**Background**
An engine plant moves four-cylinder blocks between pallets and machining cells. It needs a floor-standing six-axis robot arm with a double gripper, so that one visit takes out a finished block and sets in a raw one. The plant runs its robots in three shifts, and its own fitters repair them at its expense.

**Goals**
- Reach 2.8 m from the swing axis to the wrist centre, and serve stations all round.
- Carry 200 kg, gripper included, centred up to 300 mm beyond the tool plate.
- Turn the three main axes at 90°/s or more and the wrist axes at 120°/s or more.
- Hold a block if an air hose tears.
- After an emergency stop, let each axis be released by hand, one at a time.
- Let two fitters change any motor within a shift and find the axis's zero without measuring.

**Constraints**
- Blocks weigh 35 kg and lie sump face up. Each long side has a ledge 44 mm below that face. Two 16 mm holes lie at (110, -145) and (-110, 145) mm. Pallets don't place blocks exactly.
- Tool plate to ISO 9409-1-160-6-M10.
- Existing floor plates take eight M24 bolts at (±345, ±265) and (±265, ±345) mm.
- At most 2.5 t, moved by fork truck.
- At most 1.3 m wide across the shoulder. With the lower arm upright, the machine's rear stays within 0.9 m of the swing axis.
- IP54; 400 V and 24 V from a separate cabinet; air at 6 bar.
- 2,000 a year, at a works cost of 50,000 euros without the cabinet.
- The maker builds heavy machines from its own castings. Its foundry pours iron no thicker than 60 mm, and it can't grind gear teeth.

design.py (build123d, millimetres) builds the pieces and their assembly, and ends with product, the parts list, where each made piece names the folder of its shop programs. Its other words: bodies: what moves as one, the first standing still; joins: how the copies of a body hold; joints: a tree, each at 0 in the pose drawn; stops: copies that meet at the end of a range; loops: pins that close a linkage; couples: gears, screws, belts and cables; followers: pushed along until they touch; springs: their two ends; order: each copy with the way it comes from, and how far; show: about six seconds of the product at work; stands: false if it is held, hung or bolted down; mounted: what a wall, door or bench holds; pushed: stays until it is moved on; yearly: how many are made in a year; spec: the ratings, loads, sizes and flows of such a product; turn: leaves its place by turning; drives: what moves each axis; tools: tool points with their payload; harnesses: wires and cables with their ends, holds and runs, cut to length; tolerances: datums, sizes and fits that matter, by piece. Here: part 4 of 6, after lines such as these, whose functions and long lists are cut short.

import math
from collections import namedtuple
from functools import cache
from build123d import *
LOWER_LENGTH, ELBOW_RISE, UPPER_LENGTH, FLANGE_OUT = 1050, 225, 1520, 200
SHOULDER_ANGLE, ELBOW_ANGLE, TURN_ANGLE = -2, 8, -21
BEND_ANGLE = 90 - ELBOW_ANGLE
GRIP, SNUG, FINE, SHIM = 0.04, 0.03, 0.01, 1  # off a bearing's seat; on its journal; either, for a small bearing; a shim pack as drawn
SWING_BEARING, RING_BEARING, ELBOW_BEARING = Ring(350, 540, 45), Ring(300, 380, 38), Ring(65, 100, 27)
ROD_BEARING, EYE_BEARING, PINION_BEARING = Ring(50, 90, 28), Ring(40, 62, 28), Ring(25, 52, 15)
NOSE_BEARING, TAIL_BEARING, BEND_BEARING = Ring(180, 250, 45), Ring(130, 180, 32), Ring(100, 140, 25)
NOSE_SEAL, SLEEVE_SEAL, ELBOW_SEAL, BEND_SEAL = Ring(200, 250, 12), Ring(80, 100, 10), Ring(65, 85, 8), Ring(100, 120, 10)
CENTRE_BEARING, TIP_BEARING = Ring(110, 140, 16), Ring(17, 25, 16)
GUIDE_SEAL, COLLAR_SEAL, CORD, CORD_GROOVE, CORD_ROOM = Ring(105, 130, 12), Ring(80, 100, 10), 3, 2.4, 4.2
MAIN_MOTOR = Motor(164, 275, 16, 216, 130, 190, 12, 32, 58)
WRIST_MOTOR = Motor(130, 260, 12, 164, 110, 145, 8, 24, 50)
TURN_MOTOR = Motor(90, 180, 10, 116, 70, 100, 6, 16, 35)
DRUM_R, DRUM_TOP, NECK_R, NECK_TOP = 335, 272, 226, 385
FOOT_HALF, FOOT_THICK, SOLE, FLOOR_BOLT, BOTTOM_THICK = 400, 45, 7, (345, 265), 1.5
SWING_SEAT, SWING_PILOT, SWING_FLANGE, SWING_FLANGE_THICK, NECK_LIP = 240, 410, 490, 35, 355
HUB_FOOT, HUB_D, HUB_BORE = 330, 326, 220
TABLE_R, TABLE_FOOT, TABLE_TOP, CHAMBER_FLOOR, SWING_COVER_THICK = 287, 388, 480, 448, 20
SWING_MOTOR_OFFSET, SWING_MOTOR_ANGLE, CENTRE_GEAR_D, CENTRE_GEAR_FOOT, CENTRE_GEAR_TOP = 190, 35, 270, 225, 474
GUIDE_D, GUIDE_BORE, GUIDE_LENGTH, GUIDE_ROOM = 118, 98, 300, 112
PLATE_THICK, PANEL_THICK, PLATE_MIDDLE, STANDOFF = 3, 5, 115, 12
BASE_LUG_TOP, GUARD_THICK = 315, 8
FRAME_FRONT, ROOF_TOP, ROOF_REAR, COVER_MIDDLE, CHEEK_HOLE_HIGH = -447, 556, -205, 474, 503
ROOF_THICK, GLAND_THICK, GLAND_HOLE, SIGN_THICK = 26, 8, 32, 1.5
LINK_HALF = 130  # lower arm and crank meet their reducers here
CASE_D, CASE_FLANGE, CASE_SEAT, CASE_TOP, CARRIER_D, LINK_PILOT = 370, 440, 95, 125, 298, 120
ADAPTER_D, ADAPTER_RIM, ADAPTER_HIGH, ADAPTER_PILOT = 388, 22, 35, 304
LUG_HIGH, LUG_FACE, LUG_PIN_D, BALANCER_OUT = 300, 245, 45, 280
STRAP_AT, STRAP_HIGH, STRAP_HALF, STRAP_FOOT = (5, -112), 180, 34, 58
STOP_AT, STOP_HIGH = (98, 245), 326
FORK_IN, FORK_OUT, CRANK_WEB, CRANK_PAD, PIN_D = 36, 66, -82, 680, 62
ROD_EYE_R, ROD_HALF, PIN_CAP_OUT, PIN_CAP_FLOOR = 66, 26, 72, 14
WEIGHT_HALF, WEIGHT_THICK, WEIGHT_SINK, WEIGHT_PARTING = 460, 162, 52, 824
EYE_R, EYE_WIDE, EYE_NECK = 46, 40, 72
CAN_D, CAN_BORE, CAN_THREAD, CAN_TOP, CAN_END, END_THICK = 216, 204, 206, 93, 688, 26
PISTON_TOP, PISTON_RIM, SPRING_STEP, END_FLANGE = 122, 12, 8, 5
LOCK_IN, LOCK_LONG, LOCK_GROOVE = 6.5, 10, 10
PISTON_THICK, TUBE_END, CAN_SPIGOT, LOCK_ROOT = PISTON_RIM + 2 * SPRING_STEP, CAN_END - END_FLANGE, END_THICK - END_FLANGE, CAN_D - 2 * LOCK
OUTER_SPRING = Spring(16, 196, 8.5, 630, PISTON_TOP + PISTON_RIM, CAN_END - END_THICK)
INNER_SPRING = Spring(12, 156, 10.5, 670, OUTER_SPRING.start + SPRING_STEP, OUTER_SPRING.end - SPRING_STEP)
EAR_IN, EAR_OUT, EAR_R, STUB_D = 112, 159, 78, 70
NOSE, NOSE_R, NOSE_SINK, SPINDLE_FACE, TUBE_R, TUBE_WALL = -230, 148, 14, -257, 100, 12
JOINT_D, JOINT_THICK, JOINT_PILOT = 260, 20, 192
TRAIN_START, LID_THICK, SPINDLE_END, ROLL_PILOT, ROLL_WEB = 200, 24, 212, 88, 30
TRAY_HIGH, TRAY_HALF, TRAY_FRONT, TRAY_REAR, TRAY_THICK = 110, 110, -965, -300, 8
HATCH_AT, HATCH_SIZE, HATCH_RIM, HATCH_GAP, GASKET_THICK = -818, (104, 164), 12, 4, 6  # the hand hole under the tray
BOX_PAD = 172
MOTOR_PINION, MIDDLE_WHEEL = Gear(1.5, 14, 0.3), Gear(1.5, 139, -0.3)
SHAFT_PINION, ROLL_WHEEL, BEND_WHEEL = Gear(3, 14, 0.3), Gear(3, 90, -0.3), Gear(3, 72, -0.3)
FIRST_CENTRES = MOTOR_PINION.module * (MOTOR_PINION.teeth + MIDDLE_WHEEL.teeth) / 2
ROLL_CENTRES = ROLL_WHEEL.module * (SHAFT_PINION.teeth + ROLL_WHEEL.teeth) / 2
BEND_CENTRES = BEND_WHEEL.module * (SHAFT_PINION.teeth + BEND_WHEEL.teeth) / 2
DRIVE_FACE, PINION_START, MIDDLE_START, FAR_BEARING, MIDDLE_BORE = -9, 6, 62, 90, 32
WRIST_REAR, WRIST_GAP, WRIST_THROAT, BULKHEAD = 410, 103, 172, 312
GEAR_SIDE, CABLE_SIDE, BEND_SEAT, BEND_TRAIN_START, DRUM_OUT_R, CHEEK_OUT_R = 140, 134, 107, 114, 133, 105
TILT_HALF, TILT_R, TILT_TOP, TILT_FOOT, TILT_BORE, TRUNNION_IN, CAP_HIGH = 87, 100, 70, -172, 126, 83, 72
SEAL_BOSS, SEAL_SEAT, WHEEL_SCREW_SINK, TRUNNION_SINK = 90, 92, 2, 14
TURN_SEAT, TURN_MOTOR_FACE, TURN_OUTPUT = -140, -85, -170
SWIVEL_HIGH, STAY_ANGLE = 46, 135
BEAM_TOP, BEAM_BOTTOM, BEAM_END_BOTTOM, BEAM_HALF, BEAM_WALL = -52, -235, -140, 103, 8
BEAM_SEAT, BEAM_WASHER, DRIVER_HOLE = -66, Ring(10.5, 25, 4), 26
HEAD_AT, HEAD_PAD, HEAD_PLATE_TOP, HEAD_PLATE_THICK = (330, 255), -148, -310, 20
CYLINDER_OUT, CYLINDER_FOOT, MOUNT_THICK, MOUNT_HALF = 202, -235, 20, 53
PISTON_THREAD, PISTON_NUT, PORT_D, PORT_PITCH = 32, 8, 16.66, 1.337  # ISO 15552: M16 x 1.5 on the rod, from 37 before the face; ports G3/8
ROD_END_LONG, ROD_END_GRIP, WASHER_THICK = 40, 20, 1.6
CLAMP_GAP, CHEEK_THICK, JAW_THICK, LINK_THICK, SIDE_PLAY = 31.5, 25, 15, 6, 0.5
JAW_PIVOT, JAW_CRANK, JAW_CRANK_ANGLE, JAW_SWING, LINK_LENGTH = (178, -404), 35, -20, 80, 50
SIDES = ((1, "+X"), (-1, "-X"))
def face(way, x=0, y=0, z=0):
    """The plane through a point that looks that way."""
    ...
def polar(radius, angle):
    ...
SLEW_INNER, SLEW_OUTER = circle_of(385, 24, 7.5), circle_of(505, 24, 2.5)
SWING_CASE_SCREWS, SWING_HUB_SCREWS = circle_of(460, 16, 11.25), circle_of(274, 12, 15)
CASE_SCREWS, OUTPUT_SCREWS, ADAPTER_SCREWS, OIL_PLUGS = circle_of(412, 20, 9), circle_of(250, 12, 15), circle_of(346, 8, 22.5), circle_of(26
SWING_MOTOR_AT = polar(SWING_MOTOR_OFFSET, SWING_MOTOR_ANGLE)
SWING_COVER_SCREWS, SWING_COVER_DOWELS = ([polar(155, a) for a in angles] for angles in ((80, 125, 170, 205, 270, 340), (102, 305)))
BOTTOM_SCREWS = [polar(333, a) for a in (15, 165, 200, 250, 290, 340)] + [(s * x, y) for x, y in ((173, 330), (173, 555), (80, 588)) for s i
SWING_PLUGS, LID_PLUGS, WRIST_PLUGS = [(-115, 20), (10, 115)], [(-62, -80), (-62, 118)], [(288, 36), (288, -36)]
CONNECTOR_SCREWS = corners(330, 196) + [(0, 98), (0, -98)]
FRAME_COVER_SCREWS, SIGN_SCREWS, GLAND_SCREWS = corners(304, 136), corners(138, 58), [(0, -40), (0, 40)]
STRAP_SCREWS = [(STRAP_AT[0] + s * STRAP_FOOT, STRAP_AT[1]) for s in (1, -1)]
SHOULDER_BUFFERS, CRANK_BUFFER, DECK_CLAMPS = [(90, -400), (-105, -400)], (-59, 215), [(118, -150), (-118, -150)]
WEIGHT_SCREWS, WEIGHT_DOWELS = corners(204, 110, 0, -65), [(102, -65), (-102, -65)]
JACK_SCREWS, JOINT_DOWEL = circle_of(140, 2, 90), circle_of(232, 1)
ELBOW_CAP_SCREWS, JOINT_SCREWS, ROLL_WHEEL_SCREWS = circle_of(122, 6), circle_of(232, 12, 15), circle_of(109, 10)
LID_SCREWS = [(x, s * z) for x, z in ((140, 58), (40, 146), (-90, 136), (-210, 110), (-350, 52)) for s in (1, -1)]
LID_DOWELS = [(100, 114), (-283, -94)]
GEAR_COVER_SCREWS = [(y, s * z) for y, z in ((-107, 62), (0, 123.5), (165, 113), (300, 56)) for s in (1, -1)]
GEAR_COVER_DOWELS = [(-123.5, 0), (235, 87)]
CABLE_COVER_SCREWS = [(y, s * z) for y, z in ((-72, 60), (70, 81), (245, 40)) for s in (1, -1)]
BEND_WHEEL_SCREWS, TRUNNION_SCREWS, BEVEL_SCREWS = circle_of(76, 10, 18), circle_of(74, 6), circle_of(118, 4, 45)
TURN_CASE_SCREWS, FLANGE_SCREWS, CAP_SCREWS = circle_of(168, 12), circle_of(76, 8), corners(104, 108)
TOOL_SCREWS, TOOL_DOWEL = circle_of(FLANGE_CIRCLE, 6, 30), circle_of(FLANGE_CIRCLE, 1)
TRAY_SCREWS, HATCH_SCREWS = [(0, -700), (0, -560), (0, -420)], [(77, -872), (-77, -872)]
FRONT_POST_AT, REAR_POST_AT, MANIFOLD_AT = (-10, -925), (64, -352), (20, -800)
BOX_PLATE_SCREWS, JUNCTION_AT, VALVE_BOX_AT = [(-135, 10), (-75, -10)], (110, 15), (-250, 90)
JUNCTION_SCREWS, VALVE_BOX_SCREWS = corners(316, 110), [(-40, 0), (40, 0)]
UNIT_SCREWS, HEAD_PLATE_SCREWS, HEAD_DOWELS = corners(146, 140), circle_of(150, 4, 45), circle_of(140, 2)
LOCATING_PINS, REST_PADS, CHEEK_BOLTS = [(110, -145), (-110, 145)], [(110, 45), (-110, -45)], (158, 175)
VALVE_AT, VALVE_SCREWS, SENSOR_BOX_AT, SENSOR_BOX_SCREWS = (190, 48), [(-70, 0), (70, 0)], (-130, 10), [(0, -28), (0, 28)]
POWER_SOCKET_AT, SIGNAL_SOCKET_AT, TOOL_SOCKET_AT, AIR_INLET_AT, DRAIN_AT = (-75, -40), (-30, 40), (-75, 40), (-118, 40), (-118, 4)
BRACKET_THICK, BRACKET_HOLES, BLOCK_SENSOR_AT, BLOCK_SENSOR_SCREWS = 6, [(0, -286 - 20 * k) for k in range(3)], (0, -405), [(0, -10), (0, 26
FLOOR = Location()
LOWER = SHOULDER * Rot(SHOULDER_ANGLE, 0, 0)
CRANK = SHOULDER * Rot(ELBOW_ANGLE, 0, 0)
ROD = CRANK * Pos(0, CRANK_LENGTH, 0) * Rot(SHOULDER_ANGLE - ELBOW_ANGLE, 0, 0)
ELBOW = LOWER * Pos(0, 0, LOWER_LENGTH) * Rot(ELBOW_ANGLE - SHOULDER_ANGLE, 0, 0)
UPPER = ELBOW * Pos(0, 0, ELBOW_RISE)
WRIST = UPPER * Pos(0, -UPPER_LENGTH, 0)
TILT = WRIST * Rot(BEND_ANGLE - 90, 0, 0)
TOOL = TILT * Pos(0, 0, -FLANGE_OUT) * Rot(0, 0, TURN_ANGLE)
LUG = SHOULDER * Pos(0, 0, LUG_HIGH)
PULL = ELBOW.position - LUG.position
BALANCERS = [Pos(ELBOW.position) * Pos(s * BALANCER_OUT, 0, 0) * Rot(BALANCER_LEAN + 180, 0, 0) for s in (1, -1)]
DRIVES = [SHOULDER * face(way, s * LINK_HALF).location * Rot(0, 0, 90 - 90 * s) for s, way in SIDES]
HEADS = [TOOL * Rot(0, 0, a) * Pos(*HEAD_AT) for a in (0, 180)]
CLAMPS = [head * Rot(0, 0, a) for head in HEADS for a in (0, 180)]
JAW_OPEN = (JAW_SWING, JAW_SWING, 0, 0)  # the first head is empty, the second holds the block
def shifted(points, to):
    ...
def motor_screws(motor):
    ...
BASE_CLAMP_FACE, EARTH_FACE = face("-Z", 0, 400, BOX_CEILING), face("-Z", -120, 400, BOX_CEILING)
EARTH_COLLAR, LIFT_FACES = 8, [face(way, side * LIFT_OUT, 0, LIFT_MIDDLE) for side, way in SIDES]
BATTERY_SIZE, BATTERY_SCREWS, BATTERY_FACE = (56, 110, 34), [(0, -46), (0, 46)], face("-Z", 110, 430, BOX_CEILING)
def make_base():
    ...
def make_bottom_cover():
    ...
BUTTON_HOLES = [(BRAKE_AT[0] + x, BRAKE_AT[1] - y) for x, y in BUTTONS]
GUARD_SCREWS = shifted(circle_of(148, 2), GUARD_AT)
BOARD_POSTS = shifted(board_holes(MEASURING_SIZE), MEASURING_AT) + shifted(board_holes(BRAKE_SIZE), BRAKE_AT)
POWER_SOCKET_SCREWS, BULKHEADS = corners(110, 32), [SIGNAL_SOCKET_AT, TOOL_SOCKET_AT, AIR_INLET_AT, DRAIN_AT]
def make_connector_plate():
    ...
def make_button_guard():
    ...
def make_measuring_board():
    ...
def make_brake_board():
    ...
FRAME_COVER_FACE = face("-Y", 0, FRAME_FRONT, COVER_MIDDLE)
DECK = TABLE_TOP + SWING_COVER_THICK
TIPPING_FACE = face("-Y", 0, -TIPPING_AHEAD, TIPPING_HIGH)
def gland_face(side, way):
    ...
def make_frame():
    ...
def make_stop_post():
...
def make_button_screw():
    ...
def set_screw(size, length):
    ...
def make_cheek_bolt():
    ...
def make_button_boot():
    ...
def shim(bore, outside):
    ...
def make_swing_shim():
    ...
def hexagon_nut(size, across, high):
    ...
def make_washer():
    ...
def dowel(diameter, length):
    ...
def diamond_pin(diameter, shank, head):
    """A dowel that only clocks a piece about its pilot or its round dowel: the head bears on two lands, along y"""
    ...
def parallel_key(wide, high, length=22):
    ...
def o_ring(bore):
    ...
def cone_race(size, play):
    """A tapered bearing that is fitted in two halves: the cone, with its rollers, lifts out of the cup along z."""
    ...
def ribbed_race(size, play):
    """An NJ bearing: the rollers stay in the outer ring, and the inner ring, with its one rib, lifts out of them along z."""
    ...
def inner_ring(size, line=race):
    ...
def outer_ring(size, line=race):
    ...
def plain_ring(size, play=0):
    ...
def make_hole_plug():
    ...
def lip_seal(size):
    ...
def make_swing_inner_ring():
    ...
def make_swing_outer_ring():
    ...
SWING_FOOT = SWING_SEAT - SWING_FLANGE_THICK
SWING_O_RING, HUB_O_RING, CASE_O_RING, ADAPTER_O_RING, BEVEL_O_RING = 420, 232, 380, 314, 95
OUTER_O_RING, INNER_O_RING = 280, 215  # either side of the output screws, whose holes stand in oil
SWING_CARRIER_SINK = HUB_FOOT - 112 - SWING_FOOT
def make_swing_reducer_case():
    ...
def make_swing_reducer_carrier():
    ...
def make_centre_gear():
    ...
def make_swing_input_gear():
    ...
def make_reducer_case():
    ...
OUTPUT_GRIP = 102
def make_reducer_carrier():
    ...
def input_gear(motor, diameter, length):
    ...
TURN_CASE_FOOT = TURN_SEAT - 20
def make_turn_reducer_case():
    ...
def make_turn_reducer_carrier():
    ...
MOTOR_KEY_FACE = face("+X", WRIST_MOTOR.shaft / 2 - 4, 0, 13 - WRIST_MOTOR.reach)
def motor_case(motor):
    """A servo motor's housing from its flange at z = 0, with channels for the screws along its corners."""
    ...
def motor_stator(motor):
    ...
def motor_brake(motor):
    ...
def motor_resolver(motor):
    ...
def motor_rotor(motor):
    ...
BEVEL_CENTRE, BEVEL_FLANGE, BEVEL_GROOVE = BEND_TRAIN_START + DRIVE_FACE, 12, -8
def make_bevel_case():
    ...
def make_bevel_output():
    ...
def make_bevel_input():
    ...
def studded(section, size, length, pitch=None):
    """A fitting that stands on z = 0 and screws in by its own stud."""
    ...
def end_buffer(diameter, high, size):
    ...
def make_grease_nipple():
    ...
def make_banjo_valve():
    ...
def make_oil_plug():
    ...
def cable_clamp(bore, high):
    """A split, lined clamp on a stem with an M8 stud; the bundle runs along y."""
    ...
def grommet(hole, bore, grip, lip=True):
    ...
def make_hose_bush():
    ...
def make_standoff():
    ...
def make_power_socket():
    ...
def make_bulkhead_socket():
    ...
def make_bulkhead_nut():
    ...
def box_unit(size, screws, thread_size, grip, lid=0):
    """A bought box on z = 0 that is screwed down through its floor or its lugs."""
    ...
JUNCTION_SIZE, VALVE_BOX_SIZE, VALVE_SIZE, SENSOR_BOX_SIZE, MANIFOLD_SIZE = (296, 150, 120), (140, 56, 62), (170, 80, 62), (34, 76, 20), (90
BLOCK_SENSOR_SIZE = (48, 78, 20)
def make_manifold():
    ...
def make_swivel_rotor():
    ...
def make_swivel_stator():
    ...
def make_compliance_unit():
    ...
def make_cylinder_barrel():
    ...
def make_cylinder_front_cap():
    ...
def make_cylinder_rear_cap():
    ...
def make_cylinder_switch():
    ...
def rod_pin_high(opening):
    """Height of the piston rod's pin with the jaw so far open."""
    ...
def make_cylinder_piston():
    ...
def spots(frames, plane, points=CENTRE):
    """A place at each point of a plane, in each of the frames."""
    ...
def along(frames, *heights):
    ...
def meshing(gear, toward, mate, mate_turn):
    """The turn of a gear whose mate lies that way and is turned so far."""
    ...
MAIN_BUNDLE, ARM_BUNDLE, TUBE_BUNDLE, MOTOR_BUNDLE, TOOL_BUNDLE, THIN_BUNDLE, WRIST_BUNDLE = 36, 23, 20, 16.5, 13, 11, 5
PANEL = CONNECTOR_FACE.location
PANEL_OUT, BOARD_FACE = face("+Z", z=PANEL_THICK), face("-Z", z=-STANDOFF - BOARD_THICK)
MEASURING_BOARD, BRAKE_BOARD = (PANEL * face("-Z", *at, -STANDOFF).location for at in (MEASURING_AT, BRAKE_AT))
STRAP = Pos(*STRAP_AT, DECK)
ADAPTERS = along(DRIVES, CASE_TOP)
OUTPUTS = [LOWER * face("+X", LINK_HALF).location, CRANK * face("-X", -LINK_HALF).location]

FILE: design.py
MAIN_MOTORS = [Pos(*SWING_MOTOR_AT, DECK), *along(ADAPTERS, ADAPTER_HIGH)]
GLANDS = [gland_face(side, way).location for side, way in SIDES]
CHEEK_HOLES, TIPPING = along(GLANDS, GLAND_THICK), TIPPING_FACE.location
DIAMOND_PIN = Plane((*SWING_COVER_DOWELS[1], TABLE_TOP - 12), x_dir=Vector(SWING_COVER_DOWELS[0]) - Vector(SWING_COVER_DOWELS[1])).location

WEIGHT_PINS = spots(CRANK, face("+Y", 0, CRANK_PAD - 22), WEIGHT_DOWELS)
ROD_PINS = [frame * face("+X").location for frame in along([ROD], 0, LOWER_LENGTH)]
STUBS, LUG_PINS = ([frame * face(way).location for _, way in SIDES] for frame in (ELBOW, LUG))
EYES = [frame * Pos(0, 0, z) * Plane((-side * EYE_WIDE / 2, 0, 0), x_dir=(0, 0, way), z_dir=(side, 0, 0)).location for z, way in ((0, 1), (PULL.length, -1)) for frame, side in zip(BALANCERS, (1, -1))]
EYE_BEARINGS = along(STUBS + LUG_PINS, BALANCER_OUT - EYE_BEARING.width / 2)
ROLL_AXIS, BEND_AXES = UPPER * face("+Y").location, [WRIST * face(way).location for _, way in SIDES]
TRAINS = [ROLL_AXIS * Pos(-ROLL_CENTRES, 0, TRAIN_START) * Rot(0, 0, 180), BEND_AXES[1] * Pos(BEND_CENTRES, 0, BEND_TRAIN_START)]
SHAFT_TURNS = [meshing(SHAFT_PINION, 180, ROLL_WHEEL, 180), meshing(SHAFT_PINION, 180, BEND_WHEEL, 90 - BEND_ANGLE)]
SHAFTS = [train * Rot(0, 0, turn) for train, turn in zip(TRAINS, SHAFT_TURNS)]
PINION_BEARINGS = [shaft * plane.location for shaft in SHAFTS for plane in (face("+Z"), face("-Z", z=FAR_BEARING + PINION_BEARING.width))]  # both ribs lie toward the gears
PINIONS = [train * Pos(FIRST_CENTRES, 0, PINION_START) * Rot(0, 0, meshing(MOTOR_PINION, 180, MIDDLE_WHEEL, turn)) for train, turn in zip(TRAINS, SHAFT_TURNS)]
WRIST_MOTORS = [UPPER * face("-Y", -ROLL_MOTOR_OUT, TRAIN_START + DRIVE_FACE).location, WRIST * face("+Y", 0, BULKHEAD).location]
BEVEL, TURN_MOTOR_PLACE = WRIST * BEVEL_FACE.location, TILT * Pos(0, 0, TURN_MOTOR_FACE)
BEND_WHEEL_PLACE, TRUNNION = TILT * face("-X", -TRUNNION_IN).location, TILT * face("+X", TRUNNION_IN).location
BOX_PLATE = UPPER * face("+X", BOX_PAD).location
JUNCTION_BOX, VALVE_BOX = BOX_PLATE * Pos(*JUNCTION_AT, 6), BOX_PLATE * Pos(*VALVE_BOX_AT, 6)
FRONT_POST, REAR_POST = (UPPER * face("-Y", x, y + POST_THICK / 2, TRAY_TOP).location for x, y in (FRONT_POST_AT, REAR_POST_AT))
MANIFOLD = UPPER * Pos(*MANIFOLD_AT, TRAY_TOP)
SWIVEL_STATOR = TILT * Pos(0, 0, -FLANGE_OUT) * Rot(0, 0, STAY_ANGLE)
VALVE, SENSOR_BOX = (TOOL * face("-Z", *at, BEAM_BOTTOM).location for at in (VALVE_AT, SENSOR_BOX_AT))
HEAD_FOOT = face("-Z", z=HEAD_PLATE_TOP - HEAD_PLATE_THICK)
CYLINDERS = [clamp * Pos(CYLINDER_OUT, 0, CYLINDER_FOOT) for clamp in CLAMPS]
CLAMP_SIDES = [clamp * Plane.XZ.location for clamp in CLAMPS]
JAWS = [side * Pos(*JAW_PIVOT) * Rot(0, 0, opening) for side, opening in zip(CLAMP_SIDES, JAW_OPEN)]
PISTON_PINS = [side * Pos(CYLINDER_OUT, rod_pin_high(opening)) for side, opening in zip(CLAMP_SIDES, JAW_OPEN)]
PISTONS = [pin * Rot(-90, 0, 0) for pin in PISTON_PINS]
LINKS = [pin * Rot(0, 0, -math.degrees(math.acos((JAW_PIVOT[0] + polar(JAW_CRANK, JAW_CRANK_ANGLE + opening)[0] - CYLINDER_OUT) / LINK_LENGTH))) for pin, opening in zip(PISTON_PINS, JAW_OPEN)]
CLAMP_OUTSIDE, LINK_OUTSIDE = CLAMP_GAP / 2 + CHEEK_THICK, JAW_THICK / 2 + SIDE_PLAY + LINK_THICK
BRACKETS = [CLAMPS[k] * face("+X", CHEEK_EDGE, side * (CLAMP_GAP + CHEEK_THICK) / 2).location for k, side in ((0, -1), (3, 1))]
BLOCK_SENSORS = [bracket * Pos(*BLOCK_SENSOR_AT, BRACKET_THICK) for bracket in BRACKETS]
PLUGS = [*spots(ADAPTERS, face("+Z", z=ADAPTER_RIM - 7), OIL_PLUGS), *spots(FLOOR, face("+Z", z=DECK), SWING_PLUGS),
         *spots(UPPER, LID_FACE.offset(LID_THICK), LID_PLUGS), *spots(WRIST, GEAR_FACE.offset(PLUG_BOSS), WRIST_PLUGS)]
STOP_POST = Pos(*STOP_AT, TABLE_TOP - 1)
Clip = namedtuple("Clip", "place bore high")
BASE_CLIP = Clip(BASE_CLAMP_FACE.location, MAIN_BUNDLE, 100)
DECK_CLIPS = [Clip(Pos(x, y, TABLE_TOP - 1) * Rot(0, 0, math.copysign(30, x)), MOTOR_BUNDLE, 30) for x, y in DECK_CLAMPS]
ARM_CLIPS = [Clip(LOWER * plane.location, ARM_BUNDLE, 80) for plane in ARM_CLAMP_FACES]
ELBOW_CLIP = Clip(UPPER * ELBOW_CLAMP_FACE.location * Rot(0, 0, -25), ARM_BUNDLE, 34)
MOTOR_CLIP = Clip(UPPER * MOTOR_CLAMP_FACE.location, THIN_BUNDLE, 26)
LID_CLIP = Clip(UPPER * LID_CLAMP_FACE.location * Rot(0, 0, 30), TUBE_BUNDLE, 130)
TUBE_CLIP = Clip(UPPER * TUBE_CLAMP_FACE.location, TUBE_BUNDLE, 70)
WRIST_CLIP = Clip(WRIST * GEAR_FACE.location * Pos(*WRIST_CLAMP_AT, GEAR_COVER_CROWN) * Rot(0, 0, 90), TOOL_BUNDLE, 34)
WRIST_GROMMETS = spots(WRIST, face("+Y", 0, BULKHEAD), WRIST_WAYS)
NIPPLES = spots(EYES, EYE_NIPPLE_FACE) + [UPPER * plane.location for plane in ELBOW_NIPPLE_FACES]
LOCKS = [at * lock_face(z).location for at in BALANCERS for z in (CAN_TOP + LOCK_IN, TUBE_END - LOCK_IN)]
TOOL_DOWELS = [*spots(TOOL, face("-Z", z=12), TOOL_DOWEL), *spots(TOOL, face("+Z", z=-SWIVEL_HIGH - 12), TOOL_DOWEL),
               *spots(HEADS, face("-Z", z=HEAD_PAD + 12), HEAD_DOWELS), *spots(HEADS, face("+Z", z=HEAD_PLATE_TOP - 12), HEAD_DOWELS)]
FRONT_BUFFER, REAR_BUFFER, LOW_BUFFER, LINK_BUFFER = (75, 48, 12), (50, 45, 10), (50, 45, 10), (50, 20, 10)  # diameter, height, stud


if __name__ == "__main__":
    bottom_screw = make_button_screw()
    button_boot = make_button_boot()
    connector_plate_screw = cap_screw(6, 12)
    standoff = make_standoff()
    board_screw = cap_screw(3, 8)
    power_socket_screw = cap_screw(4, 10)
    signal_socket = make_bulkhead_socket()
    bulkhead_nut = make_bulkhead_nut()
    guard_screw = cap_screw(5, 16)
    battery_screw = cap_screw(6, 16)
    inner_ring_screw = cap_screw(12, 55)
    outer_ring_screw = cap_screw(12, 50)
    swing_case_screw = cap_screw(12, 55)
    swing_hub_screw = cap_screw(16, 140)
    frame_cover_screw = cap_screw(6, 12)
    swing_cover_screw = cap_screw(8, 25)
    harness_bracket_screw = cap_screw(6, 12)
    warning_plate_screw = cap_screw(3, 6)
    gland_plate = make_gland_plate()
    gland_screw = cap_screw(6, 20)
    cheek_grommet = grommet(GLAND_HOLE, MOTOR_BUNDLE, GLAND_THICK)
    deck_cable_clamp = cable_clamp(*DECK_CLIPS[0][1:])
    shoulder_buffer = end_buffer(*FRONT_BUFFER)
    main_motor_case = motor_case(MAIN_MOTOR)
    main_motor_stator = motor_stator(MAIN_MOTOR)
    main_motor_brake = motor_brake(MAIN_MOTOR)
    main_motor_resolver = motor_resolver(MAIN_MOTOR)
    main_motor_rotor = motor_rotor(MAIN_MOTOR)
    main_motor_o_ring = o_ring(MAIN_MOTOR.pilot + 4)
    main_motor_screw = cap_screw(12, 35)
    reducer_case = make_reducer_case()
    reducer_carrier = make_reducer_carrier()
    reducer_input_gear = input_gear(MAIN_MOTOR, 50, 115)
    case_o_ring = o_ring(CASE_O_RING)
    adapter_o_ring = o_ring(ADAPTER_O_RING)
    outer_o_ring = o_ring(OUTER_O_RING)
    inner_o_ring = o_ring(INNER_O_RING)
    reducer_case_screw = cap_screw(12, 50)
    reducer_output_screw = cap_screw(16, 130)
    motor_adapter = make_motor_adapter()
    adapter_screw = cap_screw(10, 30)
    oil_plug = make_oil_plug()
    arm_cable_clamp = cable_clamp(*ARM_CLIPS[0][1:])
    counterweight_screw = cap_screw(20, 150)
    rod_bearing_inner_ring = inner_ring(ROD_BEARING)
    rod_bearing_outer_ring = outer_ring(ROD_BEARING)
    rod_pin = make_rod_pin()
    thrust_ring = make_thrust_ring()
    pin_cap = make_pin_cap()
    rod_pin_screw = cap_screw(12, 35)
    stub_shaft = make_stub_shaft()
    elbow_bearing_inner_ring = inner_ring(ELBOW_BEARING)
    elbow_bearing_outer_ring = outer_ring(ELBOW_BEARING)
    elbow_shim = shim(88, 99.5)
    elbow_cap = make_elbow_cap()
    elbow_seal = lip_seal(ELBOW_SEAL)
    collar_seal = lip_seal(COLLAR_SEAL)
    grease_nipple = make_grease_nipple()
    elbow_cap_screw = cap_screw(8, 20)
    balancer_pin = make_balancer_pin()
    eye_bearing_inner_ring = inner_ring(EYE_BEARING)
    eye_bearing_outer_ring = outer_ring(EYE_BEARING)
    end_washer = make_end_washer()
    end_washer_screw = cap_screw(12, 30)
    balancer_eye = make_balancer_eye()
    balancer_tube = make_balancer_tube()
    balancer_cap = make_balancer_cap()
    guide_bar = make_guide_bar()
    guide_ring = make_guide_ring()
    guide_bush = make_guide_bush()
    lock_screw = set_screw(6, LOCK_LONG)
    jack_screw = set_screw(12, 30)
    balancer_end = make_balancer_end()
    rod_bush = make_rod_bush()
    pull_rod = make_pull_rod()
    rod_plug = make_rod_plug()
    spring_piston = make_spring_piston()
    outer_spring = make_outer_spring()
    inner_spring = make_inner_spring()
    gear_lid_screw = cap_screw(8, 35)
    cover_dowel = dowel(8, 20)
    roll_wheel_screw = cap_screw(10, 50)
    pinion_shaft = make_pinion_shaft()
    middle_wheel = make_middle_wheel()
    wheel_key = parallel_key(10, 8)
    tip_bearing = plain_ring(TIP_BEARING, 2 * FINE)
    pinion_bearing_inner_ring = inner_ring(PINION_BEARING, ribbed_race)
    pinion_bearing_outer_ring = outer_ring(PINION_BEARING, ribbed_race)
    motor_pinion = make_motor_pinion()
    wrist_motor_case = motor_case(WRIST_MOTOR)
    wrist_motor_stator = motor_stator(WRIST_MOTOR)
    wrist_motor_brake = motor_brake(WRIST_MOTOR)
    wrist_motor_resolver = motor_resolver(WRIST_MOTOR)
    wrist_motor_rotor = motor_rotor(WRIST_MOTOR)
    wrist_motor_o_ring = o_ring(WRIST_MOTOR.pilot + 4)
    wrist_motor_screw = cap_screw(8, 25)
    box_plate_screw = cap_screw(10, 20)
    box_screw = cap_screw(6, 12)
    tube_joint_screw = cap_screw(12, 40)
    joint_dowel = diamond_pin(10, 12, 8)
    tool_dowel = dowel(10, 20)
    wrist_grommet = grommet(11, WRIST_BUNDLE, 16, lip=False)
    tray_screw = cap_screw(10, 25)
    post_screw = cap_screw(8, 25)
    bevel_gearbox_screw = cap_screw(8, 25)
    gear_cover_screw = cap_screw(6, 40)
    cable_cover_screw = cap_screw(6, 20)
    bend_bearing_inner_ring = inner_ring(BEND_BEARING, cone_race)
    bend_bearing_outer_ring = outer_ring(BEND_BEARING, cone_race)
    bend_seal = lip_seal(BEND_SEAL)
    bend_wheel_screw = cap_screw(12, 90)
    trunnion_screw = cap_screw(8, 55)
    turn_motor_screw = cap_screw(6, 25)
    motor_cap_screw = cap_screw(6, 60)
    turn_case_screw = cap_screw(8, 30)
    flange_screw = cap_screw(10, 30)
    beam_screw = cap_screw(10, 90)
    beam_washer = plain_ring(BEAM_WASHER)
    hole_plug = make_hole_plug()
    valve_screw = cap_screw(6, 25)
    compliance_unit = make_compliance_unit()
    compliance_unit_screw = cap_screw(10, 35)
    head_plate = make_head_plate()
    head_plate_screw = cap_screw(10, 25)
    locating_pin = make_locating_pin()
    rest_pad = make_rest_pad()
    clamp_cheek = make_clamp_cheek()
    cheek_bolt = make_cheek_bolt()
    cheek_washer = make_washer()
    cheek_nut = hexagon_nut(8, 13, 6.8)
    cylinder_barrel = make_cylinder_barrel()
    cylinder_front_cap = make_cylinder_front_cap()
    cylinder_rear_cap = make_cylinder_rear_cap()
    cylinder_piston = make_cylinder_piston()
    cylinder_switch = make_cylinder_switch()
    tie_screw = cap_screw(8, 140)
    switch_screw = cap_screw(4, 16)
    banjo_valve = make_banjo_valve()
    cylinder_flange = make_cylinder_flange()
    cylinder_screw = cap_screw(8, 25)
    cylinder_flange_screw = cap_screw(8, 35)
    rod_end = make_rod_end()
    rod_nut = hexagon_nut(16, 24, PISTON_NUT)
    clamp_jaw = make_clamp_jaw()
    jaw_spacer = make_jaw_spacer()
    jaw_pin = dowel(16, 80)
    clamp_link = make_clamp_link()
    link_pin = dowel(10, 28)
    sensor_bracket = make_sensor_bracket()
    sensor_bracket_screw = cap_screw(6, 16)
    block_sensor = box_unit(BLOCK_SENSOR_SIZE, BLOCK_SENSOR_SCREWS, 4, 12)
    block_sensor_screw = cap_screw(4, 16)
    assembly = Compound(children=[
        FLOOR * make_base(),  # Base-1
        Pos(0, 0, SOLE - BOTTOM_THICK) * make_bottom_cover(),  # Bottom cover-1
        *[at * bottom_screw for at in spots(FLOOR, face("-Z", z=SOLE - BOTTOM_THICK), flipped(BOTTOM_SCREWS))],  # Bottom screw
        PANEL * make_connector_plate(),  # Connector plate-1
        *[at * button_boot for at in spots(PANEL, PANEL_OUT, BUTTON_HOLES)],  # Button boot
        PANEL * PANEL_OUT.location * make_button_guard(),  # Button guard-1
        *[at * guard_screw for at in spots(PANEL, PANEL_OUT.offset(GUARD_THICK), GUARD_SCREWS)],  # Guard screw
        *[at * connector_plate_screw for at in spots(PANEL, PANEL_OUT, CONNECTOR_SCREWS)],  # Connector plate screw
        MEASURING_BOARD * make_measuring_board(),  # Measuring board-1
        BRAKE_BOARD * make_brake_board(),  # Brake board-1
        *[at * standoff for at in spots(PANEL, face("-Z"), flipped(BOARD_POSTS))],  # Standoff
        *[at * board_screw for at in spots(PANEL, BOARD_FACE, flipped(BOARD_POSTS))],  # Board screw
        PANEL * Pos(*POWER_SOCKET_AT, PANEL_THICK) * make_power_socket(),  # Power socket-1
        *[at * power_socket_screw for at in spots(PANEL, PANEL_OUT.offset(5), shifted(POWER_SOCKET_SCREWS, POWER_SOCKET_AT))],  # Power socket screw
        *[at * signal_socket for at in spots(PANEL, PANEL_OUT, [SIGNAL_SOCKET_AT, TOOL_SOCKET_AT])],  # Signal socket
        PANEL * Pos(*AIR_INLET_AT, PANEL_THICK) * make_bulkhead_socket(),  # Air inlet-1
        PANEL * Pos(*DRAIN_AT, PANEL_THICK) * make_bulkhead_socket(),  # Drain union-1
        *[at * bulkhead_nut for at in spots(PANEL, face("+Z", z=-5), BULKHEADS)],  # Bulkhead nut
        BATTERY_FACE.location * box_unit(BATTERY_SIZE, BATTERY_SCREWS, 6, 6),  # Backup battery-1
        *[at * battery_screw for at in spots(FLOOR, BATTERY_FACE.offset(6), BATTERY_SCREWS)],  # Battery screw
        BASE_CLIP.place * cable_clamp(*BASE_CLIP[1:]),  # Base cable clamp-1
        EARTH_FACE.location * studded([(7, 0), (7, EARTH_COLLAR), (3, EARTH_COLLAR), (3, 20), (0, 20)], 6, 10),  # Earth stud-1
        Pos(0, 0, NECK_TOP) * make_swing_inner_ring(),  # Swing bearing inner ring-1
        Pos(0, 0, NECK_TOP) * make_swing_outer_ring(),  # Swing bearing outer ring-1
        *[at * inner_ring_screw for at in spots(FLOOR, face("-Z", z=NECK_LIP), SLEW_INNER)],  # Inner ring screw
        *[at * outer_ring_screw for at in spots(FLOOR, face("-Z", z=NECK_TOP + 13), SLEW_OUTER)],  # Outer ring screw
        FLOOR * make_swing_reducer_case(),  # Swing reducer case-1
        FLOOR * make_swing_reducer_carrier(),  # Swing reducer carrier-1
        FLOOR * make_centre_gear(),  # Swing centre gear-1
        Pos(0, 0, CENTRE_GEAR_TOP - CENTRE_BEARING.width) * inner_ring(CENTRE_BEARING),  # Centre bearing inner ring-1
        Pos(0, 0, CENTRE_GEAR_TOP - CENTRE_BEARING.width) * outer_ring(CENTRE_BEARING),  # Centre bearing outer ring-1
        MAIN_MOTORS[0] * make_swing_input_gear(),  # Swing input gear-1
        Pos(0, 0, SWING_SEAT - CORD_GROOVE / 2) * o_ring(SWING_O_RING),  # Swing O-ring-1
        Pos(0, 0, SWING_SEAT) * make_swing_shim(),  # Swing shim-1
        Pos(0, 0, HUB_FOOT - CORD_GROOVE / 2) * o_ring(HUB_O_RING),  # Hub O-ring-1
        Pos(0, 0, SWING_FOOT + GUIDE_SEAL.width) * Rot(180, 0, 0) * lip_seal(GUIDE_SEAL),  # Guide seal-1
        *[at * swing_case_screw for at in spots(FLOOR, face("-Z", z=SWING_FOOT), SWING_CASE_SCREWS)],  # Swing case screw
        *[at * swing_hub_screw for at in spots(FLOOR, face("-Z", z=SWING_FOOT + SWING_CARRIER_SINK), SWING_HUB_SCREWS)],  # Swing hub screw
        FLOOR * make_frame(),  # Frame-1
        FRAME_COVER_FACE.location * make_frame_cover(),  # Frame cover-1
        *[at * frame_cover_screw for at in spots(FLOOR, FRAME_COVER_FACE.offset(PLATE_THICK), FRAME_COVER_SCREWS)],  # Frame cover screw
        FRAME_COVER_FACE.offset(PLATE_THICK).location * make_warning_plate(),  # Warning plate-1
        *[at * warning_plate_screw for at in spots(FLOOR, FRAME_COVER_FACE.offset(PLATE_THICK + SIGN_THICK), SIGN_SCREWS)],  # Warning plate screw
        TIPPING * Pos(0, 0, 0.5) * make_stop_pin(),  # Stop pin-1
        TIPPING * make_stop_sleeve(),  # Stop sleeve-1
        TIPPING * Pos(0, 0, sum(length for _, length in STOP_SLEEVE_STEPS)) * cap_screw(20, 60),  # Stop sleeve screw-1
        Pos(0, 0, TABLE_TOP) * make_swing_cover(),  # Swing cover-1
        *[at * swing_cover_screw for at in spots(FLOOR, face("+Z", z=DECK - 9), SWING_COVER_SCREWS)],  # Swing cover screw
        Pos(0, 0, DECK) * make_guide_tube(),  # Guide tube-1
        Pos(0, 0, DECK + 4) * grommet(GUIDE_BORE, MAIN_BUNDLE, 22, lip=False),  # Swing grommet-1
        STRAP * make_harness_bracket(),  # Harness bracket-1
        *[at * harness_bracket_screw for at in spots(FLOOR, face("+Z", z=DECK + PLATE_THICK), STRAP_SCREWS)],  # Harness bracket screw
        STRAP * Pos(0, 0, STRAP_HIGH) * grommet(38, ARM_BUNDLE, PLATE_THICK),  # Bracket grommet-1
        *[at * gland_plate for at in GLANDS],  # Gland plate
        *[at * gland_screw for at in spots(CHEEK_HOLES, Plane.XY, GLAND_SCREWS)],  # Gland screw
        *[at * cheek_grommet for at in CHEEK_HOLES],  # Cheek grommet
        *[clip.place * deck_cable_clamp for clip in DECK_CLIPS],  # Deck cable clamp
        STOP_POST * make_stop_post(),  # Stop post-1
        *[at * shoulder_buffer for at in spots(FLOOR, face("+Z", z=ROOF_TOP), SHOULDER_BUFFERS)],  # Shoulder buffer
        STOP_POST * Pos(0, 0, STOP_HIGH) * end_buffer(*REAR_BUFFER),  # Rear buffer-1
        Pos(*CRANK_BUFFER, TABLE_TOP - 1) * end_buffer(*LOW_BUFFER),  # Crank buffer-1
        *[at * main_motor_case for at in MAIN_MOTORS],  # Main motor case
        *[at * main_motor_stator for at in MAIN_MOTORS],  # Main motor stator
        *[at * main_motor_brake for at in MAIN_MOTORS],  # Main motor brake
        *[at * main_motor_resolver for at in MAIN_MOTORS],  # Main motor resolver
        *[at * main_motor_rotor for at in MAIN_MOTORS],  # Main motor rotor
        *[at * main_motor_o_ring for at in along(MAIN_MOTORS, CORD_GROOVE / 2)],  # Main motor O-ring
        *[at * main_motor_screw for at in spots(MAIN_MOTORS, face("+Z", z=MAIN_MOTOR.flange), motor_screws(MAIN_MOTOR))],  # Main motor screw
        *[at * reducer_case for at in DRIVES],  # Reducer case
        *[at * reducer_carrier for at in OUTPUTS],  # Reducer carrier
        *[at * reducer_input_gear for at in MAIN_MOTORS[1:]],  # Reducer input gear
        *[at * case_o_ring for at in along(DRIVES, CASE_SEAT + CORD_GROOVE / 2)],  # Case O-ring
        *[at * adapter_o_ring for at in along(ADAPTERS, -CORD_GROOVE / 2)],  # Adapter O-ring
        *[at * outer_o_ring for at in along(OUTPUTS, CORD_GROOVE / 2)],  # Outer output O-ring
        *[at * inner_o_ring for at in along(OUTPUTS, CORD_GROOVE / 2)],  # Inner output O-ring
        *[at * reducer_case_screw for at in spots(ADAPTERS, Plane.XY, CASE_SCREWS)],  # Reducer case screw
        *[at * reducer_output_screw for at in spots(OUTPUTS, face("+Z", z=OUTPUT_GRIP), OUTPUT_SCREWS)],  # Reducer output screw
        *[at * motor_adapter for at in ADAPTERS],  # Motor adapter
        *[at * adapter_screw for at in spots(ADAPTERS, face("+Z", z=ADAPTER_RIM - 11), ADAPTER_SCREWS)],  # Adapter screw
        *[at * oil_plug for at in PLUGS],  # Oil plug
        LOWER * make_lower_arm(),  # Lower arm-1
        LOWER * LINKAGE_BUFFER_FACE.location * end_buffer(*LINK_BUFFER),  # Linkage buffer-1
        *[clip.place * arm_cable_clamp for clip in ARM_CLIPS],  # Arm cable clamp
        LOWER * face("+X", -LINK_HALF).location * inner_ring(RING_BEARING),  # Ring bearing inner ring-1
        LOWER * face("+X", -LINK_HALF).location * outer_ring(RING_BEARING),  # Ring bearing outer ring-1
        CRANK * make_crank(),  # Crank-1
        CRANK * make_counterweight(),  # Counterweight-1
        *[at * counterweight_screw for at in spots(CRANK, face("+Y", 0, CRANK_PAD + 4 + WEIGHT_THICK - WEIGHT_SINK), WEIGHT_SCREWS)],  # Counterweight screw
        WEIGHT_PINS[0] * dowel(16, 40),  # Counterweight dowel-1
        WEIGHT_PINS[1] * diamond_pin(16, 22, 18),  # Counterweight diamond pin-1
        ROD * make_parallel_rod(),  # Parallel rod-1
        *[at * rod_bearing_inner_ring for at in along(ROD_PINS, -ROD_BEARING.width / 2)],  # Rod bearing inner ring
        *[at * rod_bearing_outer_ring for at in along(ROD_PINS, -ROD_BEARING.width / 2)],  # Rod bearing outer ring
        *[at * rod_pin for at in ROD_PINS],  # Rod pin
        *[at * thrust_ring for at in spots(ROD_PINS, face("-Z"))],  # Thrust ring
        *[at * pin_cap for at in spots(ROD_PINS, face("-Z"))],  # Pin cap
        *[at * rod_pin_screw for at in spots(ROD_PINS, face("-Z", z=-PIN_CAP_OUT))],  # Rod pin screw
        *[at * stub_shaft for at in STUBS],  # Stub shaft
        *[at * elbow_bearing_inner_ring for at in along(STUBS, ELBOW_SEAT)],  # Elbow bearing inner ring
        *[at * elbow_bearing_outer_ring for at in along(STUBS, ELBOW_SEAT)],  # Elbow bearing outer ring
        *[at * elbow_shim for at in along(STUBS, ELBOW_SEAT + ELBOW_BEARING.width)],  # Elbow shim
        *[at * elbow_cap for at in along(STUBS, EAR_OUT)],  # Elbow cap
        *[at * elbow_seal for at in along(STUBS, EAR_OUT - 1)],  # Elbow seal
        *[at * collar_seal for at in spots(STUBS, face("-Z", z=EAR_IN + COLLAR_SEAL.width))],  # Collar seal
        *[at * grease_nipple for at in NIPPLES],  # Grease nipple
        *[at * elbow_cap_screw for at in spots(STUBS, face("+Z", z=EAR_OUT + 8), ELBOW_CAP_SCREWS)],  # Elbow cap screw
        *[at * balancer_pin for at in LUG_PINS],  # Balancer pin
        *[at * eye_bearing_inner_ring for at in EYE_BEARINGS],  # Eye bearing inner ring

        *[at * eye_bearing_outer_ring for at in EYE_BEARINGS],  # Eye bearing outer ring
        *[at * end_washer for at in along(EYE_BEARINGS, EYE_BEARING.width)],  # End washer
        *[at * end_washer_screw for at in along(EYE_BEARINGS, EYE_BEARING.width + 8)],  # End washer screw
        *[at * balancer_eye for at in EYES],  # Balancer eye
        *[at * balancer_tube for at in along(BALANCERS, CAN_TOP)],  # Balancer tube
        *[at * balancer_cap for at in BALANCERS],  # Balancer cap
        *[at * guide_bar for at in BALANCERS],  # Guide bar
        *[at * guide_ring for at in along(BALANCERS, EYE_NECK + 528)],  # Guide ring
        *[at * guide_bush for at in along(BALANCERS, PISTON_TOP)],  # Guide bush
        *[at * lock_screw for at in LOCKS],  # Lock screw
        *[at * jack_screw for at in spots(BALANCERS, JACK_FACE, JACK_SCREWS)],  # Jack screw
        *[at * balancer_end for at in along(BALANCERS, CAN_END - END_THICK)],  # Balancer end
        *[at * rod_bush for at in along(BALANCERS, CAN_END - END_THICK)],  # Rod bush
        *[at * pull_rod for at in BALANCERS],  # Pull rod
        *[at * rod_plug for at in along(BALANCERS, PULL_END)],  # Rod plug
        *[at * spring_piston for at in along(BALANCERS, PISTON_TOP)],  # Spring piston
        *[at * outer_spring for at in along(BALANCERS, OUTER_SPRING.start)],  # Outer spring
        *[at * inner_spring for at in along(BALANCERS, INNER_SPRING.start)],  # Inner spring
        UPPER * make_arm_housing(),  # Arm housing-1
        UPPER * LID_FACE.location * make_gear_lid(),  # Gear lid-1
        *[at * gear_lid_screw for at in spots(UPPER, LID_FACE.offset(LID_THICK - 4), LID_SCREWS)],  # Gear lid screw
        *[at * cover_dowel for at in spots(UPPER, LID_FACE.offset(-12), LID_DOWELS) + spots(WRIST, GEAR_FACE.offset(-12), GEAR_COVER_DOWELS) + spots(FLOOR, face("+Z", z=TABLE_TOP - 12), SWING_COVER_DOWELS[:1])],  # Cover dowel
        DIAMOND_PIN * diamond_pin(8, 12, 8),  # Cover diamond pin-1
        ELBOW_CLIP.place * cable_clamp(*ELBOW_CLIP[1:]),  # Elbow cable clamp-1
        MOTOR_CLIP.place * cable_clamp(*MOTOR_CLIP[1:]),  # Motor cable clamp-1
        LID_CLIP.place * cable_clamp(*LID_CLIP[1:]),  # Lid cable clamp-1
        ROLL_AXIS * Pos(0, 0, NOSE + NOSE_SINK) * inner_ring(NOSE_BEARING),  # Nose bearing inner ring-1
        ROLL_AXIS * Pos(0, 0, NOSE + NOSE_SINK) * outer_ring(NOSE_BEARING),  # Nose bearing outer ring-1
        ROLL_AXIS * Pos(0, 0, SPINDLE_END - SHIM - TAIL_BEARING.width) * inner_ring(TAIL_BEARING),  # Tail bearing inner ring-1
        ROLL_AXIS * Pos(0, 0, SPINDLE_END - SHIM - TAIL_BEARING.width) * outer_ring(TAIL_BEARING),  # Tail bearing outer ring-1
        UPPER * face("-Y", 0, NOSE + NOSE_SINK - 1).location * lip_seal(NOSE_SEAL),  # Nose seal-1
        UPPER * LID_FACE.location * lip_seal(SLEEVE_SEAL),  # Sleeve seal-1
        ROLL_AXIS * Pos(0, 0, SPINDLE_FACE) * make_roll_spindle(),  # Roll spindle-1
        ROLL_AXIS * Pos(0, 0, SPINDLE_END - SHIM) * shim(130.5, 146),  # Roll shim-1
        ROLL_AXIS * Pos(0, 0, SPINDLE_END) * make_roll_wheel(),  # Roll wheel-1
        ROLL_AXIS * Pos(0, 0, SPINDLE_END - CORD_GROOVE / 2) * o_ring(ROLL_PILOT),  # Roll O-ring-1
        *[at * roll_wheel_screw for at in spots(ROLL_AXIS, face("+Z", z=SPINDLE_END + ROLL_WEB), ROLL_WHEEL_SCREWS)],  # Roll wheel screw
        ROLL_AXIS * Pos(0, 0, SPINDLE_END + ROLL_WEB) * make_cable_sleeve(),  # Cable sleeve-1
        *[at * pinion_shaft for at in SHAFTS],  # Pinion shaft
        *[at * middle_wheel for at in along(SHAFTS, MIDDLE_START)],  # Middle wheel
        *[at * wheel_key for at in spots(SHAFTS, face("+X", MIDDLE_BORE / 2 - 5, 0, MIDDLE_START + 14))],  # Wheel key
        *[at * pinion_bearing_inner_ring for at in PINION_BEARINGS],  # Pinion bearing inner ring
        *[at * pinion_bearing_outer_ring for at in PINION_BEARINGS],  # Pinion bearing outer ring
        *[at * tip_bearing for at in along(PINIONS, FAR_BEARING - PINION_START)],  # Pinion tip bearing
        *[at * motor_pinion for at in PINIONS],  # Motor pinion
        *[at * wrist_motor_case for at in WRIST_MOTORS],  # Wrist motor case
        *[at * wrist_motor_stator for at in WRIST_MOTORS],  # Wrist motor stator
        *[at * wrist_motor_brake for at in WRIST_MOTORS],  # Wrist motor brake
        *[at * wrist_motor_resolver for at in WRIST_MOTORS],  # Wrist motor resolver
        *[at * wrist_motor_rotor for at in WRIST_MOTORS],  # Wrist motor rotor
        WRIST_MOTORS[1] * MOTOR_KEY_FACE.location * parallel_key(8, 7),  # Motor key-1
        *[at * wrist_motor_o_ring for at in along(WRIST_MOTORS, CORD_GROOVE / 2)],  # Wrist motor O-ring
        *[at * wrist_motor_screw for at in spots(WRIST_MOTORS, face("+Z", z=WRIST_MOTOR.flange), motor_screws(WRIST_MOTOR))],  # Wrist motor screw
        BOX_PLATE * make_box_plate(),  # Box plate-1
        *[at * box_plate_screw for at in spots(BOX_PLATE, face("+Z", z=6), BOX_PLATE_SCREWS)],  # Box plate screw
        JUNCTION_BOX * box_unit(JUNCTION_SIZE, JUNCTION_SCREWS, 6, 6, lid=24),  # Junction box-1
        VALVE_BOX * box_unit(VALVE_BOX_SIZE, VALVE_BOX_SCREWS, 6, 6),  # Sensor relay box-1
        *[at * box_screw for at in spots(JUNCTION_BOX, face("+Z", z=6), JUNCTION_SCREWS) + spots(VALVE_BOX, face("+Z", z=6), VALVE_BOX_SCREWS)],  # Box screw
        UPPER * make_arm_tube(),  # Arm tube-1
        *[at * tube_joint_screw for at in spots(UPPER, face("-Y", 0, SPINDLE_FACE - JOINT_THICK), JOINT_SCREWS) + spots(UPPER, face("+Y", 0, TUBE_FRONT + JOINT_THICK), JOINT_SCREWS)],  # Tube joint screw
        *[at * joint_dowel for at in spots(UPPER, face("-Y", 0, SPINDLE_FACE + 12), JOINT_DOWEL) + spots(UPPER, face("+Y", 0, TUBE_FRONT - 12), JOINT_DOWEL)],  # Joint dowel
        TUBE_CLIP.place * cable_clamp(*TUBE_CLIP[1:]),  # Tube cable clamp-1
        UPPER * Pos(0, 0, TRAY_HIGH) * make_hose_tray(),  # Hose tray-1
        *[at * tray_screw for at in spots(UPPER, face("+Z", z=TRAY_TOP), TRAY_SCREWS + HATCH_SCREWS)],  # Tray screw
        UPPER * Pos(0, 0, TRAY_HIGH - HATCH_GAP) * make_tray_gasket(),  # Tray gasket-1
        FRONT_POST * make_front_post(),  # Front post-1
        FRONT_POST * Pos(*HOSE_BUSH_AT, POST_THICK / 2) * make_hose_bush(),  # Hose bush-1
        REAR_POST * make_rear_post(),  # Rear post-1
        MANIFOLD * make_manifold(),  # Manifold-1
        *[at * post_screw for at in spots(UPPER, face("-Z", z=TRAY_HIGH), flipped(TRAY_FIXINGS))],  # Post screw
        WRIST * make_wrist_housing(),  # Wrist housing-1
        *[at * wrist_grommet for at in WRIST_GROMMETS],  # Wrist grommet
        BEVEL * make_bevel_case(),  # Bevel gearbox case-1
        BEVEL * Pos(0, 0, BEVEL_GROOVE) * o_ring(BEVEL_O_RING),  # Bevel O-ring-1
        BEVEL * make_bevel_output(),  # Bevel gearbox output-1
        WRIST * face("+Y", 0, BEVEL_BEHIND).location * make_bevel_input(),  # Bevel gearbox input-1
        *[at * bevel_gearbox_screw for at in spots(BEVEL, face("+Z", z=BEVEL_FLANGE), BEVEL_SCREWS)],  # Bevel gearbox screw
        WRIST * GEAR_FACE.location * make_wrist_gear_cover(),  # Wrist gear cover-1
        *[at * gear_cover_screw for at in spots(WRIST, GEAR_FACE.offset(GEAR_COVER_HIGH - 14), GEAR_COVER_SCREWS)],  # Gear cover screw
        WRIST_CLIP.place * cable_clamp(*WRIST_CLIP[1:]),  # Wrist hose clamp-1
        WRIST * CABLE_FACE.location * make_wrist_cable_cover(),  # Wrist cable cover-1
        *[at * cable_cover_screw for at in spots(WRIST, CABLE_FACE.offset(CABLE_COVER_HIGH - 13), CABLE_COVER_SCREWS)],  # Cable cover screw
        *[at * bend_bearing_inner_ring for at in along(BEND_AXES, BEND_SEAT)],  # Bend bearing inner ring
        *[at * bend_bearing_outer_ring for at in along(BEND_AXES, BEND_SEAT)],  # Bend bearing outer ring
        *[at * bend_seal for at in spots(BEND_AXES, face("-Z", z=SEAL_SEAT + BEND_SEAL.width))],  # Bend seal
        TILT * make_tilt_housing(),  # Tilt housing-1
        BEND_WHEEL_PLACE * make_bend_wheel(),  # Bend wheel-1
        *[at * bend_wheel_screw for at in spots(BEND_WHEEL_PLACE, face("+Z", z=BEND_WEB - WHEEL_SCREW_SINK), BEND_WHEEL_SCREWS)],  # Bend wheel screw
        BEND_AXES[0] * Pos(0, 0, BEND_SEAT + BEND_BEARING.width) * shim(100.5, 116),  # Bend shim-1
        TRUNNION * make_cable_trunnion(),  # Cable trunnion-1
        *[at * trunnion_screw for at in spots(TRUNNION, face("+Z", z=TRUNNION_LONG - TRUNNION_SINK), TRUNNION_SCREWS)],  # Trunnion screw
        TURN_MOTOR_PLACE * motor_case(TURN_MOTOR),  # Turn motor case-1
        TURN_MOTOR_PLACE * motor_stator(TURN_MOTOR),  # Turn motor stator-1
        TURN_MOTOR_PLACE * motor_brake(TURN_MOTOR),  # Turn motor brake-1
        TURN_MOTOR_PLACE * motor_resolver(TURN_MOTOR),  # Turn motor resolver-1
        TURN_MOTOR_PLACE * motor_rotor(TURN_MOTOR),  # Turn motor rotor-1
        TURN_MOTOR_PLACE * Pos(0, 0, CORD_GROOVE / 2) * o_ring(TURN_MOTOR.pilot + 4),  # Turn motor O-ring-1
        *[at * turn_motor_screw for at in spots(TURN_MOTOR_PLACE, face("+Z", z=TURN_MOTOR.flange), motor_screws(TURN_MOTOR))],  # Turn motor screw
        TILT * Pos(0, 0, TILT_TOP) * make_motor_cap(),  # Motor cap-1
        *[at * motor_cap_screw for at in spots(TILT, face("+Z", z=TILT_TOP + CAP_HIGH - 22), CAP_SCREWS)],  # Motor cap screw
        TILT * make_turn_reducer_case(),  # Turn reducer case-1
        TILT * Rot(0, 0, TURN_ANGLE) * make_turn_reducer_carrier(),  # Turn reducer carrier-1
        TURN_MOTOR_PLACE * input_gear(TURN_MOTOR, 26, 64),  # Turn input gear-1
        *[at * turn_case_screw for at in spots(TILT, face("-Z", z=TURN_CASE_FOOT), TURN_CASE_SCREWS)],  # Turn case screw
        TOOL * make_tool_flange(),  # Tool flange-1
        *[at * flange_screw for at in spots(TOOL, face("-Z", z=18), FLANGE_SCREWS)],  # Flange screw
        *[at * tool_dowel for at in TOOL_DOWELS],  # Tool dowel
        TOOL * make_swivel_rotor(),  # Swivel rotor-1
        SWIVEL_STATOR * make_swivel_stator(),  # Swivel stator-1
        TILT * STAY_FACE.location * cap_screw(8, 10),  # Stay screw-1
        TOOL * make_gripper_beam(),  # Gripper beam-1
        *[at * beam_washer for at in spots(TOOL, face("-Z", z=BEAM_SEAT), TOOL_SCREWS)],  # Beam washer
        *[at * beam_screw for at in spots(TOOL, face("-Z", z=BEAM_SEAT - BEAM_WASHER.width), TOOL_SCREWS)],  # Beam screw
        *[at * hole_plug for at in spots(TOOL, face("+Z", z=BEAM_BOTTOM), TOOL_SCREWS)],  # Hole plug
        VALVE * box_unit(VALVE_SIZE, VALVE_SCREWS, 6, 10),  # Valve island-1
        SENSOR_BOX * box_unit(SENSOR_BOX_SIZE, SENSOR_BOX_SCREWS, 6, 10),  # Sensor box-1
        *[at * valve_screw for at in spots(VALVE, face("+Z", z=10), VALVE_SCREWS) + spots(SENSOR_BOX, face("+Z", z=10), SENSOR_BOX_SCREWS)],  # Valve screw
        *[at * compliance_unit for at in HEADS],  # Compliance unit
        *[at * compliance_unit_screw for at in spots(HEADS, face("-Z", z=HEAD_PAD - 14), UNIT_SCREWS)],  # Compliance unit screw
        *[at * head_plate for at in along(HEADS, HEAD_PLATE_TOP - HEAD_PLATE_THICK)],  # Head plate
        *[at * head_plate_screw for at in spots(HEADS, HEAD_FOOT.offset(-11), HEAD_PLATE_SCREWS)],  # Head plate screw
        *[at * locating_pin for at in spots(HEADS, HEAD_FOOT, flipped(LOCATING_PINS))],  # Locating pin
        *[at * rest_pad for at in spots(HEADS, HEAD_FOOT, flipped(REST_PADS))],  # Rest pad
        *[at * clamp_cheek for at in along(CLAMP_SIDES, CLAMP_GAP / 2, -CLAMP_OUTSIDE)],  # Clamp cheek
        *[at * cheek_bolt for at in spots(CLAMP_SIDES, face("+Z", 0, CHEEK_BOLT_HIGH, CLAMP_OUTSIDE), [(r, 0) for r in CHEEK_BOLTS])],  # Cheek bolt
        *[at * cheek_washer for at in spots(CLAMP_SIDES, face("-Z", 0, CHEEK_BOLT_HIGH, -CLAMP_OUTSIDE), [(r, 0) for r in CHEEK_BOLTS])],  # Cheek washer
        *[at * cheek_nut for at in spots(CLAMP_SIDES, face("-Z", 0, CHEEK_BOLT_HIGH, -CLAMP_OUTSIDE - WASHER_THICK), [(r, 0) for r in CHEEK_BOLTS])],  # Cheek nut
        *[at * cylinder_barrel for at in CYLINDERS],  # Cylinder barrel
        *[at * cylinder_front_cap for at in CYLINDERS],  # Cylinder front cap
        *[at * cylinder_rear_cap for at in CYLINDERS],  # Cylinder rear cap
        *[at * cylinder_piston for at in PISTONS],  # Cylinder piston
        *[at * cylinder_switch for at in CYLINDERS],  # Cylinder switch
